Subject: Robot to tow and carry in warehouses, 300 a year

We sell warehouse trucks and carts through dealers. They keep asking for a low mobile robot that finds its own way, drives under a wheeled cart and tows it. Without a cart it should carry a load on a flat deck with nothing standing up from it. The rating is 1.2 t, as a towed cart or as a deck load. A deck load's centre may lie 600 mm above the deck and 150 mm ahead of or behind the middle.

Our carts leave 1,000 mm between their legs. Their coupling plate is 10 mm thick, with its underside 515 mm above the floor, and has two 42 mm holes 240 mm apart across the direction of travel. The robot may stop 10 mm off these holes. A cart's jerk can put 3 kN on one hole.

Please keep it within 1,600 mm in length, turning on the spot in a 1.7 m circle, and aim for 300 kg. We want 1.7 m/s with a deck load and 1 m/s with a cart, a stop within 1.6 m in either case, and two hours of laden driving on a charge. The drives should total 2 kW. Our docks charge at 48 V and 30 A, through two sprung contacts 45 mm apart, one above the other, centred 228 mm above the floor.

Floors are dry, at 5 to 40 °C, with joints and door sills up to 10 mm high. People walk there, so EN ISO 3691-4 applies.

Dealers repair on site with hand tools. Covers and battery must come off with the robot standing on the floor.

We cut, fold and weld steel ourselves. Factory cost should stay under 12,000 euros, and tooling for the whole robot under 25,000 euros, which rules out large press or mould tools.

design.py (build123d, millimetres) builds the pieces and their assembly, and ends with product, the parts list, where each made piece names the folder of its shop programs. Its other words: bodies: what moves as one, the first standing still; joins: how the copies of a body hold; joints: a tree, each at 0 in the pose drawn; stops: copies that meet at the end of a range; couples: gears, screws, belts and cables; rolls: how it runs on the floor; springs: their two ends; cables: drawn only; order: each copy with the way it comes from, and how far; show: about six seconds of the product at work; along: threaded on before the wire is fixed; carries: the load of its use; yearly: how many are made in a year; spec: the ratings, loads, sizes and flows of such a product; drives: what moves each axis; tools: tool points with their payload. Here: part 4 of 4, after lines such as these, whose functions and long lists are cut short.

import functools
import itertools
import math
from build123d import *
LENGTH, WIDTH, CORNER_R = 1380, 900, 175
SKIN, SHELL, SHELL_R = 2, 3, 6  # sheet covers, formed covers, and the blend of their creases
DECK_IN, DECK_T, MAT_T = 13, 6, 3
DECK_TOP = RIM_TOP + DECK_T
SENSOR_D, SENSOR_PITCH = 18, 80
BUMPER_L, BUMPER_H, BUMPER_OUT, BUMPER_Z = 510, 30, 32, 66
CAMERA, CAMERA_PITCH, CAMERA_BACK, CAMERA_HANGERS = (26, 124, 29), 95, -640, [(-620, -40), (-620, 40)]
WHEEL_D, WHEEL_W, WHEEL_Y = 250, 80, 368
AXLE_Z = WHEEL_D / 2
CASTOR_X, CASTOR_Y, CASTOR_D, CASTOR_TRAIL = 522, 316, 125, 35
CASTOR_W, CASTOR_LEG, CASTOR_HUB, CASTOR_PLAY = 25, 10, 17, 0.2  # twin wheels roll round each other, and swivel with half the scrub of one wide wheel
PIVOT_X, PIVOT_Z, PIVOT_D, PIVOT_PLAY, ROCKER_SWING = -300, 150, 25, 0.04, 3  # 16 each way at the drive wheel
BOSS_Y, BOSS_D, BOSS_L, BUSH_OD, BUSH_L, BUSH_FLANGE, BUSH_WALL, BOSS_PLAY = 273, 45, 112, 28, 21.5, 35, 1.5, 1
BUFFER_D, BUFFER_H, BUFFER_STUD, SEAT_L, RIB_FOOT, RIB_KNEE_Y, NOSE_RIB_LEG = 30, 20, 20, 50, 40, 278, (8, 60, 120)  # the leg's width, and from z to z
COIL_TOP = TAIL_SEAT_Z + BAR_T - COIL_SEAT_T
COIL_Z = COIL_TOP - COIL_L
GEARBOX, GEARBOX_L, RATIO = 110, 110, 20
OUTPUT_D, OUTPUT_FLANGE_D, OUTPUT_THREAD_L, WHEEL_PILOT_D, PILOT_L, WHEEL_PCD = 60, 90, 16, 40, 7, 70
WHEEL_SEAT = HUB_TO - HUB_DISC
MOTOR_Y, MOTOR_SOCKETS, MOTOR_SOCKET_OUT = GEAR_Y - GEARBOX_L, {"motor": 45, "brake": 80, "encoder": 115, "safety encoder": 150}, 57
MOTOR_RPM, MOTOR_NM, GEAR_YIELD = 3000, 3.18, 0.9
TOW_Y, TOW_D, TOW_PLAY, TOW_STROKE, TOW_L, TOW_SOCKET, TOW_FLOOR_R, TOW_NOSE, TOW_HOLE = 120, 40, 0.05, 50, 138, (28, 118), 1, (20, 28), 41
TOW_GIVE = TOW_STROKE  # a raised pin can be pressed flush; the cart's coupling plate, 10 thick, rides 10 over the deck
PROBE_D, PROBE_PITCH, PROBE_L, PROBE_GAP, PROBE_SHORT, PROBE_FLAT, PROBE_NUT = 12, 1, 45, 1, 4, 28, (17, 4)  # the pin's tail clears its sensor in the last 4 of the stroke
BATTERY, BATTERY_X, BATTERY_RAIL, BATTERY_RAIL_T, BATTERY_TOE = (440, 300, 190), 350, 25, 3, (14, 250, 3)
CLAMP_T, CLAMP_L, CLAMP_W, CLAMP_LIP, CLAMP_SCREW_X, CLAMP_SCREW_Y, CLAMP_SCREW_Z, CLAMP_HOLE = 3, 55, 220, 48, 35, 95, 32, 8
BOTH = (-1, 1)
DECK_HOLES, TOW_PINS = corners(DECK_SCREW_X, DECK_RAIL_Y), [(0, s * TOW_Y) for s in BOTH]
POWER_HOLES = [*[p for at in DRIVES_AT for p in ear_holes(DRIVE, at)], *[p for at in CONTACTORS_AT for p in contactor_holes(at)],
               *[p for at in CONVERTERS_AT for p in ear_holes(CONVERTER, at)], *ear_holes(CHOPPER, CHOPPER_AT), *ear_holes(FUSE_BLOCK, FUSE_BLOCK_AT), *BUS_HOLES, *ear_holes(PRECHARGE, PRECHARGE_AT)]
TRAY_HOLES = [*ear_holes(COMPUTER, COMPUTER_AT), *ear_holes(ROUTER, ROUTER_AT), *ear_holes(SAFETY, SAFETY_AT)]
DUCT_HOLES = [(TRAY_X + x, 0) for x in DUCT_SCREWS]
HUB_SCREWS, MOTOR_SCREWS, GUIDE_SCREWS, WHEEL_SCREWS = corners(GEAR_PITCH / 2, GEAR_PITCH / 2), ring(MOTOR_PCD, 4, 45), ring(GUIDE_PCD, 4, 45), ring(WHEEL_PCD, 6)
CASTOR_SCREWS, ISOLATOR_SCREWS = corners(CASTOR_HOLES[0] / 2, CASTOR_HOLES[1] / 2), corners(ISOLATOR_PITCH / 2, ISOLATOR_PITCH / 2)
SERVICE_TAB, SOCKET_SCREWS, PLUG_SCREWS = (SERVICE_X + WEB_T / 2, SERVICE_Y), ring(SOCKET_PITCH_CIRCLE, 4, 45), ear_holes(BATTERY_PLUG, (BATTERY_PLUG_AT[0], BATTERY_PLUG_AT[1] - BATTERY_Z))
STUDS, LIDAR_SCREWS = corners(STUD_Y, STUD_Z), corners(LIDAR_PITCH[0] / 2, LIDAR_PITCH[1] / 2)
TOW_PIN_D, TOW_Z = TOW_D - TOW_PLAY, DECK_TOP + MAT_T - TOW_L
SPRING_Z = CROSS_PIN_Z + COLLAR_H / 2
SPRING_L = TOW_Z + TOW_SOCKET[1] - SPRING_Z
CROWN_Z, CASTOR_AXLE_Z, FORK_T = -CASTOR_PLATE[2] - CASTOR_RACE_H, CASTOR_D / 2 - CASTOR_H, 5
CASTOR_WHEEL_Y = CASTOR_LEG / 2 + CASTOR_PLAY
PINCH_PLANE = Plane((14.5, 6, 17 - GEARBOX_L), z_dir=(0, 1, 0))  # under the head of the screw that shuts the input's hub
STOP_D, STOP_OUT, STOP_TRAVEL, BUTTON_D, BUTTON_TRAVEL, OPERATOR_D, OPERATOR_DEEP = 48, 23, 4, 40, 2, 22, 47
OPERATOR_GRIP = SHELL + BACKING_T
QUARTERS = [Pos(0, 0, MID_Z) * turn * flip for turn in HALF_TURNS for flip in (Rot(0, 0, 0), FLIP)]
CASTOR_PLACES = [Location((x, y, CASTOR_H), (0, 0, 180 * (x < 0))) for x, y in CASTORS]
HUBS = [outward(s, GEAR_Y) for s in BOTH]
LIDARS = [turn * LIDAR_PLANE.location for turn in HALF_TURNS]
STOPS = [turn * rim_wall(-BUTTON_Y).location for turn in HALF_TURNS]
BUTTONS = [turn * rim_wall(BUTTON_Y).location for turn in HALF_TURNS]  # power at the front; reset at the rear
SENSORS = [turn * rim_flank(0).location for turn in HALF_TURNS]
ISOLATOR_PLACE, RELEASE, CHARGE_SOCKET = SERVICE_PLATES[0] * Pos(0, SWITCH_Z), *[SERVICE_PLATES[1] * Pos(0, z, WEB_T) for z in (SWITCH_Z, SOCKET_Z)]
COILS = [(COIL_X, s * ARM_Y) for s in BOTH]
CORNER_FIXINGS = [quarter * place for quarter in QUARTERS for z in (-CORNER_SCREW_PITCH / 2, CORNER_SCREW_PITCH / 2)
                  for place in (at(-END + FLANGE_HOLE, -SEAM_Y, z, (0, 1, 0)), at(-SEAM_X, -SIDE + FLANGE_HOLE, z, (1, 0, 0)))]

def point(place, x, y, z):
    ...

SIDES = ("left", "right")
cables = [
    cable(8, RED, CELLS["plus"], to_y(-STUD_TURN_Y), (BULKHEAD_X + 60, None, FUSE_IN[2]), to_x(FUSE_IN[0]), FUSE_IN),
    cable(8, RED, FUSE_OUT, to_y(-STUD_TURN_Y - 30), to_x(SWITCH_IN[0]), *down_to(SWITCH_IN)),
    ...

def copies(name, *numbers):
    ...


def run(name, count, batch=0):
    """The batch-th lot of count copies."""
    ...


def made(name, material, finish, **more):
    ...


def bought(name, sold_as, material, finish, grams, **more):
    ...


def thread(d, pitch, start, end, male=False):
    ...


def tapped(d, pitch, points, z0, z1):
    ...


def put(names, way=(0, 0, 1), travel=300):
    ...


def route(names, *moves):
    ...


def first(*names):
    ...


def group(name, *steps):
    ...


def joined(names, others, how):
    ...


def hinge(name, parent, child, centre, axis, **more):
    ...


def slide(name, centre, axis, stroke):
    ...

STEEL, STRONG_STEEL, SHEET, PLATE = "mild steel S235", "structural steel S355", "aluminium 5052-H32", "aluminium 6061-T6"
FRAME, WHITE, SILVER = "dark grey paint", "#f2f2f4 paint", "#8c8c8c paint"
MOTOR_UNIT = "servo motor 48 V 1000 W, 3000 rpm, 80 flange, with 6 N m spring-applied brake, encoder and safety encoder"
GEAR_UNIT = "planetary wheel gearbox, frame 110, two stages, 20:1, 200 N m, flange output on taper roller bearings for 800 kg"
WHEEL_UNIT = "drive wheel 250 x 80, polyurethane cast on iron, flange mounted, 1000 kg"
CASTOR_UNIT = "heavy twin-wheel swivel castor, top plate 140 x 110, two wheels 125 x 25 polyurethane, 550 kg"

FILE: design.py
ACTUATOR_UNIT = "electric linear actuator 24 V, 500 N, 20 mm/s, stroke 50, self-locking, with end switches and end signals"
ISOLATOR_UNIT, RELEASE_UNIT = "battery isolator switch 48 V 200 A", "selector switch 22 mm, maintained, three changeover contacts"
STOP_UNIT, BUTTON_UNIT = "emergency stop button 22 mm, 48 mm head, twist release, 2 NC", "push button 22 mm, momentary, 40 mm bezel, 2 NO"
PROBE_UNIT = "inductive proximity sensor M12 x 1, flush, 2 mm, 24 V, PNP normally closed, with plug and lock nut"
OPERATOR_THREAD, OPERATOR_NUT = [thread(OPERATOR_D, 1.5, (0, 0, -13), (0, 0, -0.5), True)], [thread(OPERATOR_D, 1.5, (0, 0, -OPERATOR_GRIP - 6), (0, 0, -OPERATOR_GRIP))]
# Screws in tapped holes and clinch nuts carry a nylon locking patch.
STANDARD = {
    "ISO4762 M3x6": ["Board screw"], "ISO4762 M3x16": ["Insulator end screw"],
    "ISO4762 M4x8": ["Power unit screw", "Sensor screw", "Tray unit screw", "Camera screw", "Speaker screw", "Main fuse screw", "Charge unit screw", "Release battery screw", "Battery plug screw"],
    "ISO4762 M4x10": ["Socket screw", "Tray screw", "Lidar bracket screw"], "ISO4762 M4x12": ["Isolator screw"],
    "ISO4762 M5x8": ["Clip screw"], "ISO4762 M5x10": ["Clamp screw"], "ISO4762 M5x12": ["Power plate screw"], "ISO4762 M5x16": ["Insulator screw", "Pinch screw"], "ISO4762 M5x20": ["Motor screw"],
    "ISO4762 M6x8": ["Deck screw"], "ISO4762 M6x12": ["Battery screw"], "ISO4762 M6x14": ["Keeper screw", "Ear screw"], "ISO4762 M6x40": ["Actuator bolt"],
    "ISO4762 M8x25": ["Wheel screw"], "ISO4762 M10x20": ["Castor screw"], "ISO4762 M10x30": ["Hub screw"],
    "ISO7380 M4x8": ["Side panel screw", "Side sensor screw"], "ISO7380 M4x30": ["Shelf screw"], "ISO7380 M5x8": ["Sill screw", "Rim side screw", "Rim cap screw", "Camera bracket screw"],
    "ISO7380 M5x10": ["Corner screw"], "ISO7380 M5x12": ["Soffit screw", "Button bracket screw"],
    "ISO10642 M4x10": ["Bumper screw", "Skirt screw"], "ISO10642 M5x12": ["Lidar screw"], "ISO10642 M6x16": ["Guide screw"], "ISO10642 M6x35": ["Strip screw"],
    "ISO4032 M6": ["Strip nut"], "ISO7040 M6": ["Actuator nut", "Lug nut"], "ISO7089 M5": ["Power plate washer", "Clamp washer"], "ISO7089 M6": ["Strip washer", "Ear washer", "Battery washer"],
    "CLINCH M4": ["Bumper nut"], "CLINCH M5": ["Corner nut", "Sill nut"],
}
WELDED = ("Base plate", "Spine", "Bulkhead", "Castor pad", "Pivot lug", "Upright", "Battery rail", "Actuator bridge", "Charge bar", "Belt plate", "Post",
          "Cross rail", "Buffer rib", "Buffer seat", "Catch", "Nose rib", "Spring seat", "Isolator plate", "Socket plate")
SERVICE = ["Isolator plate-1", "Socket plate-1"]
pieces = functools.reduce(dict.__or__, [
    *[made(name, STEEL, FRAME) for name in WELDED],
    *[made(name, STRONG_STEEL, FRAME) for name in ("Pivot web", "Deck beam", "Deck rail", "Tow beam", "Rocker arm", "Rocker boss", "Rocker pad")],
    made("Actuator ear", STEEL, "zinc steel"), made("Pivot pin", "steel C45", "ground steel"), made("Keeper", STEEL, "zinc steel"),
    made("Tow guide", "steel C45", "blackened steel"), made("Tow pin", "steel C45", "blackened steel"), made("Pin spring", "spring steel", "blackened steel"),
    made("Rod collar", "free-cutting steel 11SMnPb30", "blackened steel"), made("Rocker spring", "spring steel", "blackened steel"),
    made("Power plate", PLATE, "aluminium"), made("Control tray", PLATE, "aluminium"), made("Control board", "FR4", "green plastic"), made("Battery clamp", STEEL, "zinc steel"),
    made("Charge insulator", "phenolic laminate", "#96624e plastic"), made("Charge strip", "copper", "copper"),
    made("Lidar bracket", STEEL, "black paint"), made("Camera bracket", SHEET, "aluminium"), made("Button bracket", STEEL, "zinc steel"),
    made("Corner cover", "steel DC01", SILVER), made("Sill", "steel DC01", SILVER), made("Bumper rail", "aluminium 6063-T6", "black paint"),
    *[made(name, SHEET, WHITE) for name in ("Front panel", "Rear panel", "Side panel", "Rim side")],
    *[made(name, "ABS", "#f2f2f4 plastic") for name in ("Shoulder cap", "Soffit", "Rim cap")],
    made("Camera bezel", "ABS", "#dcdcde plastic"), made("Camera window", "PC", "black plastic"),
    made("Deck plate", STRONG_STEEL, "black paint"), made("Deck mat", "rubber NBR", "#3c3c3c rubber"),
    *[{name: {"bought": size, **({"finish": "zinc steel"} if size.startswith("ISO7380") else {})}} for size, names in STANDARD.items() for name in names],
    bought("Harness clip", "screw-on harness clip, 44 x 40 loop", "PA6", "black plastic", 8),
    bought("Castor plate", CASTOR_UNIT, "zinc steel", "zinc steel", 950), bought("Castor fork", CASTOR_UNIT, "zinc steel", "black paint", 1100),
    bought("Castor wheel", CASTOR_UNIT, "polyurethane on cast iron", "black rubber", 750),

    bought("Pivot bush", "flanged composite bush 25 x 28 x 21.5, flange 35", "mild steel strip with sintered bronze and PTFE lining", "tin-plated steel", 24),
    bought("Tow bush", "wrapped composite bush 40 x 44 x 30", "mild steel strip with sintered bronze and PTFE lining", "tin-plated steel", 59),
    bought("Wheel hub", WHEEL_UNIT, "cast iron", "black paint", 6100), bought("Tyre", WHEEL_UNIT, "polyurethane", "black rubber", 1050),
    bought("Gearbox case", GEAR_UNIT, "steel", "blackened steel", 5000, threads=tapped(5, 0.8, MOTOR_SCREWS, -GEARBOX_L, 14 - GEARBOX_L)),
    bought("Gearbox output", GEAR_UNIT, "steel", "bright steel", 3300, threads=tapped(8, 1.25, WHEEL_SCREWS, WHEEL_SEAT, WHEEL_SEAT - OUTPUT_THREAD_L)),
    bought("Gearbox input", GEAR_UNIT, "steel", "bright steel", 300, threads=[thread(5, 0.8, PINCH_PLANE.offset(-6.75).origin, PINCH_PLANE.offset(-19).origin)]),
    bought("Motor case", MOTOR_UNIT, "aluminium", "black paint", 900), bought("Motor stator", MOTOR_UNIT, "copper and electrical steel", "copper", 1400),
    bought("Motor rotor", MOTOR_UNIT, "steel", "bright steel", 950), bought("Motor brake", MOTOR_UNIT, "steel", "zinc steel", 550), bought("Motor encoder", MOTOR_UNIT, "PC", "black plastic", 80),
    bought("Buffer", "polyurethane stop buffer 30 x 20 on a steel plate, stud M8 x 20", "polyurethane and steel", "red rubber", 32, threads=[thread(8, 1.25, (0, 0, 0), (0, 0, -BUFFER_STUD), True)]),
    bought("Grommet", "rubber grommet for a 12 mm hole, 12 x 8, 2 mm panel", "rubber", "black rubber", 0.8), bought("Cable lug", "bare ring terminal 10 mm2, M6", "copper, tinned", "tin", 3.6),
    bought("Actuator housing", ACTUATOR_UNIT, "aluminium and zinc", "aluminium", 670), bought("Actuator rod", ACTUATOR_UNIT, "stainless steel", "chrome", 217),
    bought("Pin sensor", PROBE_UNIT, "brass, nickel plated", "chrome", 22, threads=[thread(PROBE_D, PROBE_PITCH, (0, 0, 0), (0, 0, PROBE_L - 10), True)]),
    bought("Pin sensor nut", PROBE_UNIT, "brass, nickel plated", "chrome", 4, threads=[thread(PROBE_D, PROBE_PITCH, (0, 0, 0), (0, 0, PROBE_NUT[1]))]),
    bought("Cross pin", "spring pin ISO8752 6 x 35", "spring steel", "blackened steel", 4.7),
    bought("Servo drive", "servo drive 48 V, 30 A, 60 A peak, CAN, with two-channel safe torque off and 24 V logic supply", "aluminium", "black paint", 800),
    bought("Brake chopper", "brake chopper 48 V with 1 ohm resistor, 4 kJ a stop", "aluminium", "aluminium", 600),
    bought("Contactor", "sealed DC contactor 48 V 200 A, coil 24 V 2 W, with mirror contact", "PA6", "black plastic", 400),
    bought("Main fuse", "bolt-down fuse 80 A 80 V in its holder", "PA6", "black plastic", 120), bought("Charge fuse", "bolt-down fuse 40 A 80 V in its holder", "PA6", "black plastic", 120),
    bought("Charge diode", "ideal diode module 80 V 50 A", "aluminium", "aluminium", 130),
    bought("Charge socket", "flanged panel socket, shell 28, two poles, 60 V 50 A, for 10 mm2, keyed and touch-proof", "PA6", "black plastic", 55),
    bought("Release battery", "NiMH standby battery 24 V 2 Ah with charger and fuse", "ABS", "black plastic", 680),
    bought("Release body", RELEASE_UNIT, "PA6", "black plastic", 14, threads=OPERATOR_THREAD), bought("Release knob", RELEASE_UNIT, "PA6", "yellow plastic", 6),
    bought("Release nut", RELEASE_UNIT, "PA6", "grey plastic", 4, threads=OPERATOR_NUT), bought("Release contacts", RELEASE_UNIT, "PA6", "grey plastic", 30),
    bought("Fuse block", "blade fuse block 80 V with a 7.5 A and a 5 A fuse", "PA6", "black plastic", 90), bought("Bus bar", "insulated bus bar 200 A, six studs", "PA6", "dark grey plastic", 220),
    bought("Control converter", "DC-DC converter 48 V to 24 V 10 A", "aluminium", "aluminium", 480),
    bought("Computer converter", "DC-DC converter 48 V to 12 V 10 A", "aluminium", "aluminium", 480),
    bought("Precharge module", "precharge module 48 V: fuse, relay with 24 V coil and 47 ohm resistor", "aluminium", "aluminium", 150),
    bought("Battery", "LiFePO4 battery pack 48 V 50 Ah with BMS protection, thermistors, wake input and CAN", "steel", "blue paint", 28000,
           threads=[thread(6, 1, (BATTERY[0] / 2, s * CLAMP_SCREW_Y, CLAMP_SCREW_Z - BATTERY_RAIL_T), (BATTERY[0] / 2 - 12, s * CLAMP_SCREW_Y, CLAMP_SCREW_Z - BATTERY_RAIL_T)) for s in BOTH]
           + [thread(4, 0.7, (BATTERY[0] / 2, y, z), (BATTERY[0] / 2 - 8, y, z)) for y, z in PLUG_SCREWS]),
    bought("Battery plug", "angled battery plug 80 V 120 A, two poles for 16 mm2 and four signal pins, keyed and touch-proof", "PA6", "grey plastic", 190),
    bought("Isolator body", ISOLATOR_UNIT, "PA6", "black plastic", 220, threads=tapped(4, 0.7, ISOLATOR_SCREWS, 0, -10)),
    bought("Isolator knob", ISOLATOR_UNIT, "PA6", "red plastic", 15),
    bought("Computer", "fanless navigation computer 12 V 35 W, with PoE port and speaker output", "aluminium", "dark grey paint", 1900),
    bought("Router", "industrial Wi-Fi and 5G router, PoE 6 W", "aluminium", "black paint", 350),
    bought("Safety controller", "two-channel safety controller 24 V 8 W, with speed monitor for two encoders and 6 A safety relays", "PC", "yellow plastic", 750), bought("Speaker", "enclosed loudspeaker 8 ohm 5 W", "ABS", "black plastic", 120),
    bought("Cable duct", "slotted wiring duct 80 x 55", "PVC", "grey plastic", 170), bought("Antenna", "screw-down Wi-Fi and 5G antenna", "ASA", "black plastic", 60),
    bought("Floor camera", "floor marker camera with ring light, USB 5 V 2 W", "aluminium", "black paint", 110), bought("Inertial unit", "inertial measuring unit, USB 5 V", "aluminium", "orange paint", 50),
    bought("Lidar", "safety lidar 270 degrees, 24 V 5 W, with switched fields", "aluminium", "black plastic", 700, threads=tapped(5, 0.8, LIDAR_SCREWS, 0, 10)),
    bought("Depth camera", "stereo depth camera, USB 5 V 3 W", "aluminium", "black paint", 120, threads=tapped(4, 0.7, [(s * CAMERA_PITCH / 2, 0) for s in BOTH], 0, 8)),
    bought("Side sensor", "ultrasonic range sensor 24 V, flanged", "PBT-GF30", "black plastic", 45, threads=tapped(4, 0.7, [(s * SENSOR_PITCH / 2, 0) for s in BOTH], -SKIN, -SKIN - 7)),
    bought("Contact edge", "safety contact edge 30 x 23, clip foot", "rubber EPDM", "black rubber", 280),
    bought("Stop body", STOP_UNIT, "PA6", "black plastic", 14, threads=OPERATOR_THREAD), bought("Stop head", STOP_UNIT, "PA6", "#e03c10 plastic", 18),
    bought("Stop nut", STOP_UNIT, "PA6", "grey plastic", 4, threads=OPERATOR_NUT), bought("Stop contacts", STOP_UNIT, "PA6", "grey plastic", 28),
    bought("Button body", BUTTON_UNIT, "stainless steel", "#a0a0a0 paint", 30, threads=OPERATOR_THREAD), bought("Button cap", BUTTON_UNIT, "stainless steel", "#909090 paint", 8),
    bought("Button nut", BUTTON_UNIT, "PA6", "grey plastic", 4, threads=OPERATOR_NUT), bought("Button contacts", BUTTON_UNIT, "PA6", "grey plastic", 20),
    bought("Board standoff", "male-female hexagon standoff M3 x 10 + 6, 5.5 across flats, brass", "brass", "brass", 2.23,
           threads=[thread(3, 0.5, (0, 0, -0.75), (0, 0, -6), True), thread(3, 0.5, (0, 0, 10), (0, 0, 4))]),
    bought("Lidar standoff", "male-female hexagon standoff M4 x 25 + 8, 7 across flats, steel", "steel", "zinc steel", 8.3,
           threads=[thread(4, 0.7, (0, 0, -1.05), (0, 0, -8), True), thread(4, 0.7, (0, 0, 25), (0, 0, 17))]),
    bought("Shelf spacer", "round spacer M4 x 20, bore 4.3, outside 8, nylon", "PA6", "white plastic", 0.8),
])

bodies = {"chassis": ["Base plate-1"], "isolator": ["Isolator knob-1"], "brake release": ["Release knob-1"]}
joints = [hinge("isolator", "chassis", "isolator", ISOLATOR_PLACE.position, (1, 0, 0), holds_by=["Isolator knob-1", "Isolator body-1"]),
          hinge("brake release", "chassis", "brake release", RELEASE.position, (1, 0, 0), holds_by=["Release knob-1", "Release body-1"])]
# The chassis and the rockers are MIG welded, with stitches along the long seams. Tabs and slots place the plates; a jig holds the posts, the deck's frame, the seats and the rocker's boss.
joins = [
    *joined(run("Spine", 2) + run("Bulkhead", 2) + run("Pivot web", 4) + run("Buffer rib", 4) + run("Catch", 4) + run("Upright", 8) + run("Battery rail", 2), "Base plate-1", "weld"),
    *joined(run("Spine", 2) + run("Bulkhead", 2) + run("Pivot web", 4) + run("Buffer rib", 4) + run("Upright", 8) + run("Post", 6), "Belt plate-1", "weld"),
    *joined(run("Bulkhead", 2) + run("Castor pad", 2), run("Spine", 2) * 2, "weld"), *joined(run("Castor pad", 2), run("Bulkhead", 2), "weld"),
    *joined(run("Pivot web", 4) + run("Buffer rib", 4), copies("Spine", 1, 1, 2, 2) * 2, "weld"), *joined(run("Buffer seat", 4), ["Nose rib-1", "Buffer rib-2", "Nose rib-2", "Buffer rib-4"], "weld"),
    *joined(run("Nose rib", 2), run("Spine", 2), "weld"), *joined([*run("Nose rib", 2), *SERVICE], "Belt plate-1", "weld"), *joined(SERVICE, "Base plate-1", "weld"),
    *joined(run("Spring seat", 4), copies("Buffer rib", 1, 3) + run("Rocker arm", 2), "weld"),
    *joined(run("Pivot lug", 4) * 2, copies("Pivot web", 1, 1, 3, 3, 2, 2, 4, 4), "weld"),
    *joined(run("Spine", 2), "Actuator bridge-1", "weld"), *joined(run("Spine", 2), "Charge bar-1", "weld"),
    *joined(run("Post", 6), ["Deck beam-1"] * 2 + ["Tow beam-1"] * 2 + ["Deck beam-2"] * 2, "weld"),
    *joined([*run("Deck beam", 2), "Tow beam-1"] * 2, copies("Deck rail", 1, 1, 1, 2, 2, 2), "weld"),
    *joined(copies("Post", 1, 2, 5, 6), copies("Cross rail", 1, 1, 2, 2), "weld"),
    *joined(run("Rocker boss", 2) + run("Rocker pad", 2), run("Rocker arm", 2) * 2, "weld"),
    *joined(run("Pivot bush", 4), copies("Rocker boss", 1, 1, 2, 2), "press"), *joined(run("Gearbox input", 2), run("Motor rotor", 2), "clamp"),
    *joined(run("Tow bush", 4), copies("Tow guide", 1, 1, 2, 2), "press"), *joined(run("Cross pin", 2), run("Actuator rod", 2), "press"), *joined("Deck mat-1", "Deck plate-1", "glue"),
    *joined(run("Corner nut", 16), [f"Corner cover-{1 + k // 4}" for k in range(16)], "press"), *joined(run("Sill nut", 8), [f"Side panel-{1 + k // 4}" for k in range(8)], "press"),
    *joined(run("Bumper nut", 6), ["Front panel-1"] * 3 + ["Rear panel-1"] * 3, "press"),
    *joined(run("Contact edge", 2), run("Bumper rail", 2), "snap"), *joined(run("Camera bezel", 2), run("Rim cap", 2), "glue"), *joined(run("Camera window", 2), run("Camera bezel", 2), "glue"),
]
stops, couples, springs, drives, rolling = [], [], [], [], []
# The servo drives hold the peak to twice the rated torque. The brakes give 120 N m at each wheel, which stops the laden robot from 1.96 m/s in 1.3 m.
WHEEL_NM, WHEEL_SPEED = round(MOTOR_NM * RATIO * GEAR_YIELD), 6 * MOTOR_RPM / RATIO
for k, (s, side) in enumerate(zip(BOTH, SIDES)):
    n, centre = k + 1, (0, s * WHEEL_Y, AXLE_Z)
    bodies[f"{side} rocker"] = [f"{name}-{n}" for name in ("Rocker arm", "Rocker boss", "Rocker pad", "Castor plate", "Gearbox case", "Motor case", "Motor stator", "Motor brake", "Motor encoder")] \
        + [f"Spring seat-{2 + n}"] + run("Pivot bush", 2, k) + run("Buffer", 2, k) + run("Castor screw", 4, k) + run("Hub screw", 4, k) + run("Motor screw", 4, k)
    bodies[f"{side} wheel"] = [f"{name}-{n}" for name in ("Wheel hub", "Tyre", "Gearbox output")] + run("Wheel screw", 6, k)
    bodies[f"{side} rotor"] = [f"Motor rotor-{n}", f"Gearbox input-{n}", f"Pinch screw-{n}"]
    joints += [hinge(f"{side} rocker", "chassis", f"{side} rocker", (PIVOT_X, s * (BOSS_Y + BOSS_L / 2), PIVOT_Z), (0, -1, 0), range=[-ROCKER_SWING, ROCKER_SWING]),
               hinge(f"{side} wheel", f"{side} rocker", f"{side} wheel", centre, (0, -1, 0)), hinge(f"{side} rotor", f"{side} rocker", f"{side} rotor", (0, s * MOTOR_Y, AXLE_Z), (0, -1, 0))]
    stops += [{"joint": f"{side} rocker", "at": way * ROCKER_SWING, "between": pair} for way, *pair in zip(BOTH, run("Buffer", 2, k), run("Buffer seat", 2, k))]
    springs.append({"copy": f"Rocker spring-{n}", "from": ["chassis", [*COILS[k], COIL_TOP]], "to": [f"{side} rocker", [*COILS[k], COIL_Z]]})
    couples.append({"follows": f"{side} rotor", "drive": f"{side} wheel", "ratio": RATIO, "between": [f"Gearbox input-{n}", f"Gearbox output-{n}"], "unit": True})
    drives.append({"joint": f"{side} wheel", "by": [f"Motor stator-{n}", f"Motor rotor-{n}"], "rated": WHEEL_NM, "peak": 2 * WHEEL_NM, "speed": WHEEL_SPEED, "brake": True})
    rolling.append([f"{side} wheel", f"Tyre-{n}"])
for n, (side, pin) in enumerate(zip(SIDES, TOW_PINS), 1):
    lift, give = f"{side} tow pin", f"{side} pin's give"
    bodies |= {lift: [f"Actuator rod-{n}", f"Rod collar-{n}", f"Cross pin-{n}"], give: [f"Tow pin-{n}"]}
    joints += [slide(lift, (*pin, TOW_Z), (0, 0, 1), TOW_STROKE), slide(give, (*pin, TOW_Z), (0, 0, -1), TOW_GIVE) | {"on": lift, "after": {lift: TOW_STROKE}}]
    stops += [{"joint": give, "at": end, "between": [f"Tow pin-{n}", f"Cross pin-{n}"]} for end in (0, TOW_GIVE)]
    springs.append({"copy": f"Pin spring-{n}", "from": [lift, [*pin, SPRING_Z]], "to": [give, [*pin, SPRING_Z + SPRING_L]]})
    drives.append({"joint": lift, "by": [f"Actuator housing-{n}", f"Actuator rod-{n}"], "rated": 500, "peak": 700, "speed": 20, "brake": True})
CASTOR_NAMES = [f"{end} {side} castor" for end in ("front", "rear") for side in SIDES]
for n, (name, carrier, place) in enumerate(zip(CASTOR_NAMES, ("left rocker", "right rocker", "chassis", "chassis"), CASTOR_PLACES), 1):
    bodies[name] = [f"Castor fork-{n}"]
    joints.append(hinge(name, carrier, name, place.position, (0, 0, 1)))
    for k, (s, wheel) in enumerate(zip(BOTH, run("Castor wheel", 2, n - 1)), 1):
        bodies[f"{name} wheel {k}"] = [wheel]
        joints.append(hinge(f"{name} wheel {k}", name, f"{name} wheel {k}", point(place, CASTOR_TRAIL, s * (CASTOR_WHEEL_Y + CASTOR_W / 2), CASTOR_AXLE_Z), (0, -1, 0)))
        rolling.append([f"{name} wheel {k}", wheel])
for names, moving, fixed, places, stroke in ((("front stop", "rear stop"), "Stop head", "Stop body", STOPS, STOP_TRAVEL), (("power button", "reset button"), "Button cap", "Button body", BUTTONS, BUTTON_TRAVEL)):
    for n, (name, place) in enumerate(zip(names, places), 1):
        bodies[name] = [f"{moving}-{n}"]
        joints.append(slide(name, place.position, -Plane(place).z_dir, stroke) | {"holds_by": [f"{moving}-{n}", f"{fixed}-{n}"]})

ABOVE, BELOW, AHEAD, BEHIND = (0, 0, 1), (0, 0, -1), (-1, 0, 0), (1, 0, 0)


def cradle_steps(k):
    """The two webs of one pivot, with its lugs between them, and the ribs over that rocker."""
    webs = run("Pivot web", 2, k)
    return [group(f"{SIDES[k]} cradle", first(webs[0]), put(run("Pivot lug", 2, k), BEHIND, 20), put(webs[1], BEHIND, 20)), put(f"@{SIDES[k]} cradle"),
            put([*run("Buffer rib", 2, k), f"Nose rib-{k + 1}"]), put([*run("Buffer seat", 2, k), f"Spring seat-{k + 1}"], (0, BOTH[k], 0), 150)]


def drive_steps(k):
    """The rocker is jacked up between its lugs, tail down, against 350 N of its spring, and is pinned; gearbox and motor go in through it from outside, and the wheel goes on last."""
    n, side, out, inward = k + 1, SIDES[k], (0, BOTH[k], 0), (0, -BOTH[k], 0)
    return [
        group(f"{side} rocker", first(f"Rocker arm-{n}"), put(f"Rocker boss-{n}", out, 60), put(f"Rocker pad-{n}", BELOW, 30), put(f"Spring seat-{2 + n}", ABOVE, 40),
              put(f"Pivot bush-{2 * n - 1}", inward, 30), put(f"Pivot bush-{2 * n}", out, 30), put(run("Buffer", 2, k), ABOVE, 30), put(f"Rocker spring-{n}", ABOVE, 40)),
        put(f"@{side} rocker", BELOW, 200), put(f"Pivot pin-{n}", out, 200), route(f"Keeper-{n}", (0, 0, 10), (0, BOTH[k] * 60, 0)), put(run("Keeper screw", 2, k), out, 70),
        group(f"{side} drive", first(f"Gearbox case-{n}", f"Gearbox output-{n}", f"Gearbox input-{n}"),
              put([f"Motor {part}-{n}" for part in ("case", "stator", "rotor", "brake", "encoder")], inward, 50), put(run("Motor screw", 4, k), inward, 200),
              put(f"Pinch screw-{n}", Plane(HUBS[k]).y_dir, 70)),
        put(f"@{side} drive", out, 420), put(run("Hub screw", 4, k), out, 160), put([f"Wheel hub-{n}", f"Tyre-{n}"], out, 140), put(run("Wheel screw", 6, k), out, 70),
    ]


def tow_steps(k):
    """One actuator, and over it guide, spring and pin; the sensor is screwed in to 1 off the pin, and locked. A setting mandrel in the tow beam's bore lines the actuator up while the ears' screws are tightened through the notches."""
    n, side = k + 1, SIDES[k]
    return [
        group(f"{side} actuator", first(f"Actuator housing-{n}", f"Actuator rod-{n}"), put(run("Actuator ear", 2, k), BELOW, 40), put(f"Actuator bolt-{n}", (0, -1, 0), 60), put(f"Actuator nut-{n}", (0, 1, 0), 40)),
        route(f"@{side} actuator", (120, 0, 0), (0, 0, 300)), put(run("Ear washer", 2, k), ABOVE, 300), put(run("Ear screw", 2, k), ABOVE, 300),
        group(f"{side} guide", first(f"Tow guide-{n}"), put(f"Tow bush-{2 * n - 1}", BELOW, 40), put(f"Tow bush-{2 * n}", ABOVE, 40)), put(f"@{side} guide", ABOVE, 110), put(run("Guide screw", 4, k), ABOVE, 30),
        put(f"Rod collar-{n}", ABOVE, 140), put(f"Pin spring-{n}", ABOVE, 120), put(f"Tow pin-{n}", ABOVE, 140), route(f"Cross pin-{n}", (-150, 0, 0), (0, 0, 150)),
        route([f"Pin sensor-{n}", f"Pin sensor nut-{n}"], (0, -BOTH[k] * 15, 0), (-150, 0, 0), (0, 0, 150)),
    ]


def corner_steps(k):
    fixings, x, y = CORNER_FIXINGS[4 * k:4 * k + 4], *point(QUARTERS[k], -1, -1, 0)[:2]
    nuts, screws = run("Corner nut", 4, k), run("Corner screw", 4, k)
    return [group(f"corner {k + 1}", first(f"Corner cover-{k + 1}"), *[put(nut, -Plane(place).z_dir, 6) for nut, place in zip(nuts, fixings)]), put(f"@corner {k + 1}", (x, y, 0), 200),
            *[route(screw, Plane(place).z_dir * 40, way) for screw, place, way in zip(screws, fixings, [(60 * x, 0, 0), (0, 60 * y, 0)] * 2)]]


def end_steps(k):
    """One shoulder cap, its lidar, the end panel with its bumper, which slides in under the cap, and the soffit."""
    n, end, panel = k + 1, (BOTH[k], 0, 0), ("Front panel-1", "Rear panel-1")[k]
    return [
        route(f"Shoulder cap-{n}", (0, 0, 26), (BOTH[k] * 250, 0, 0)),
        group(f"lidar {n}", first(f"Lidar bracket-{n}"), put(f"Lidar-{n}", ABOVE, 20), put(run("Lidar screw", 4, k), BELOW, 20)),
        put(f"@lidar {n}", Plane(LIDARS[k]).x_dir, 200), put(run("Lidar bracket screw", 3, k), ABOVE, 200),
        group(f"end {n}", first(panel), put(run("Bumper nut", 3, k), (-BOTH[k], 0, 0), 80), put(f"Grommet-{n}", end, 10), put(f"Bumper rail-{n}", end, 20), put(run("Bumper screw", 3, k), end, 30)),
        put(f"@end {n}", end, 90), put(run("Skirt screw", 2, k), end, 30), put(f"Contact edge-{n}", end, 30),
        put(run("Shelf spacer", 2, k), ABOVE, 230), put(run("Shelf screw", 2, k), ABOVE, 230), put(f"Soffit-{n}", end, 250), put(run("Soffit screw", 4, k), ABOVE, 120),
    ]


def side_steps(k):
    """One side panel with its sill."""
    n, out = k + 1, (0, BOTH[k], 0)
    return [
        group(f"side {n}", first(f"Side panel-{n}"), put(run("Sill nut", 4, k), ABOVE, 10), put(f"Sill-{n}", BELOW, 30), put(run("Sill screw", 4, k), BELOW, 90)),
        put(f"@side {n}", out, 130), put(run("Side panel screw", 4, k), out, 20),
    ]


def rim_steps(k):
    """One rim side and one rim cap with what they carry, on the deck plate."""
    n, out, inward = k + 1, tuple(Plane(SENSORS[k]).z_dir), tuple(-Plane(SENSORS[k]).z_dir)
    face, back, behind = tuple(Plane(STOPS[k]).z_dir), tuple(-Plane(STOPS[k]).z_dir), (-BOTH[k], 0, 0)
    return [
        group(f"rim side {n}", first(f"Rim side-{n}"), put(f"Side sensor-{n}", inward, 100), put(run("Side sensor screw", 2, k), out, 20)),
        put(f"@rim side {n}", BELOW, 30), put(run("Rim side screw", 4, k), BELOW, 110),
        group(f"rim cap {n}", first(f"Rim cap-{n}"), put(f"Camera bezel-{n}", behind, 220), put(f"Camera window-{n}", behind, 200), put(run("Button bracket", 2, k), back, 200),
              *[step for unit, moving in (("Stop", "head"), ("Button", "cap")) for step in (put([f"{unit} body-{n}", f"{unit} {moving}-{n}"], face, 30), put(f"{unit} nut-{n}", back, 30), put(f"{unit} contacts-{n}", back, 30))]),
        put(f"@rim cap {n}", BELOW, 30), put(run("Rim cap screw", 4, k) + run("Button bracket screw", 4, k), BELOW, 100),
        group(f"camera {n}", first(f"Camera bracket-{n}"), put(f"Depth camera-{n}", (BOTH[k], 0, 0), 30), put(run("Camera screw", 2, k), behind, 50)),
        put(f"@camera {n}", BELOW, 100), put(run("Camera bracket screw", 2, k), BELOW, 100),
    ]


# In service every cover comes off with the robot on the floor. A side panel opens the wheel, the drive, the tray's sockets, the actuators and the deck's screws.
# The left one also opens the fuses and the diode. The front panel opens the power plate, the rear panel the battery, which slides out once its plug and its clamp are off;
# their lower screws lie behind the ends of the contact edge.
# A rim cap slides off with its buttons after its screws are drawn through the soffit, and opens the camera. A lidar slides out along the diagonal.
order = [
    first("Base plate-1"), put(run("Catch", 4)), put(run("Spine", 2)), put(run("Bulkhead", 2)), put(run("Castor pad", 2), BEHIND), *cradle_steps(0), *cradle_steps(1),
    put(run("Battery rail", 2)), put("Actuator bridge-1"), put("Charge bar-1"), put(run("Upright", 8) + SERVICE), put("Belt plate-1", ABOVE, 30), put(run("Post", 6), ABOVE, 30), put(run("Cross rail", 2), ABOVE, 120),
    put(run("Deck beam", 2) + ["Tow beam-1"], ABOVE, 80), put(run("Deck rail", 2), ABOVE, 80),
    *[route(run(name, 3, k), (0, -s * 80, 0), (70, 0, 0), (0, 0, 400)) for name in ("Harness clip", "Clip screw") for k, s in enumerate(BOTH)],
    put("Floor camera-1", ABOVE, 480), put(run("Sensor screw", 2), ABOVE, 480), *drive_steps(0), *drive_steps(1),
    *[put([f"Castor plate-{n}", f"Castor fork-{n}", *run("Castor wheel", 2, n - 1)], BELOW, 150) for n in range(1, 5)], put(run("Castor screw", 16), BELOW, 180),
    put("Speaker-1", (0, -1, 0), 210), put(run("Speaker screw", 2), ABOVE, 460), put("Release battery-1", (0, 1, 0), 210), put(run("Release battery screw", 4), ABOVE, 60),
    route("Inertial unit-1", (0, 0, 5), (120, 0, 0), (0, 0, 300)), put(run("Sensor screw", 2, 1), ABOVE, 300), *tow_steps(0), *tow_steps(1),
    group("power plate", first("Power plate-1"), put(run("Servo drive", 2) + run("Contactor", 3) + run("Bus bar", 2) + ["Brake chopper-1", "Fuse block-1", "Control converter-1", "Computer converter-1", "Precharge module-1"], ABOVE, 100),
          put(run("Power unit screw", len(POWER_HOLES)), ABOVE, 100)),
    put("@power plate", AHEAD, 600), put(run("Power plate washer", 2), ABOVE, 480), put(run("Power plate screw", 2), ABOVE, 480),
    put(["Main fuse-1", "Charge fuse-1", "Charge diode-1"], (0, -1, 0), 260), put(run("Main fuse screw", 2) + run("Charge unit screw", 4), (0, -1, 0), 260),
    route(["Isolator body-1", "Isolator knob-1"], (-26, 0, 0), (0, 90, 0), (120, 0, 0)), put(run("Isolator screw", 4), BEHIND, 40),
    put(["Release body-1", "Release knob-1"], BEHIND, 40), put("Charge socket-1", BEHIND, 60), put(run("Socket screw", 4), BEHIND, 40),
    *[route(name, (-15, 0, 0), (0, -90, 0), (120, 0, 0)) for name in ("Release nut-1", "Release contacts-1")],
    put("Battery-1", BEHIND, 600), put("Battery clamp-1", BEHIND, 150), put(run("Battery washer", 2), BEHIND, 130), put(run("Battery screw", 2), BEHIND, 130),
    *[route(run(name, 2), (0, 0, 60), (120, 0, 0)) for name in ("Clamp washer", "Clamp screw")], put("Battery plug-1", BEHIND, 150), put(run("Battery plug screw", 2), BEHIND, 130),
    put(run("Antenna", 2), ABOVE, 20), put(run("Sensor screw", 4, 1), ABOVE, 240), put(run("Lidar standoff", 6), ABOVE, 240),
    group("charging block", first("Charge insulator-1"), put(run("Charge strip", 2), AHEAD, 20), put(run("Strip screw", 4), AHEAD, 40), put(run("Strip washer", 4), BEHIND, 20), put(run("Strip nut", 4), BEHIND, 20),
          put(run("Cable lug", 2), BEHIND, 20), put(run("Lug nut", 2), BEHIND, 20)),
    put("@charging block", AHEAD, 50), put(run("Insulator screw", 2) + run("Insulator end screw", 2), AHEAD, 30),
    # The tray is screwed down and wired from above, before the deck goes on.
    group("control tray", first("Control tray-1"), put(["Computer-1", "Router-1", "Safety controller-1", "Cable duct-1"], ABOVE, 80), put(run("Tray unit screw", len(TRAY_HOLES + DUCT_HOLES)), ABOVE, 80),
          put(run("Board standoff", 6), ABOVE, 80), put("Control board-1", ABOVE, 80), put(run("Board screw", 6), ABOVE, 80)),
    put("@control tray", (0, -1, 0), 760), put(run("Tray screw", 4), ABOVE, 240),
    *[step for k in range(4) for step in corner_steps(k)], *end_steps(0), *end_steps(1),
    group("deck", first("Deck plate-1"), put("Deck mat-1", ABOVE, 20), *rim_steps(0), *rim_steps(1)), put("@deck", ABOVE, 130),
    *[route(copies("Deck screw", 1 + k, 3 + k), (0, 0, -110), (0, s * 200, 0)) for k, s in enumerate(BOTH)], *side_steps(0), *side_steps(1),
]

RATED_KG, TOW_NEWTONS = 1200, 3000  # one pin bears a cart's jerk of 3 kN; the steady pull is the drives' 0.9 kN
product = {
    "name": "Warehouse towing mobile robot, 1.2 t",
    "yearly": 300,
    "pieces": pieces,
    "bodies": bodies,
    "joins": joins,
    "joints": joints,
    "stops": stops,
    "couples": couples,
    "springs": springs,
    "drives": drives,
    "rolls": {"along": [-1, 0, 0], "wheels": rolling},
    "tools": [{"on": "Deck plate-1", "at": [0, 0, DECK_TOP + MAT_T], "payload_kg": RATED_KG}],
    "carries": [{"on": ["Deck plate-1"], "newtons": round(RATED_KG * 9.81)}],
    "cables": cables,
    "order": order,
    "show": [
        {"move": {"roll": 900, "front left castor": 180, "front right castor": -180}, "seconds": 2},
        {"move": {"left tow pin": TOW_STROKE, "right tow pin": TOW_STROKE}, "seconds": 2.5},
        {"move": {"roll": 2200}, "seconds": 2.5},
        {"move": {"left tow pin": 0, "right tow pin": 0}, "seconds": 2.5},
    ],
    "spec": {"size": [LENGTH + 2 * BUMPER_OUT, WIDTH, DECK_TOP + MAT_T], "grams": 300000, "volts": 48, "watts": 2000,
             "loads": [{"on": "Tow pin-1", "newtons": TOW_NEWTONS, "way": [1, 0, 0], "at": [*TOW_PINS[0], DECK_TOP]}]},
}
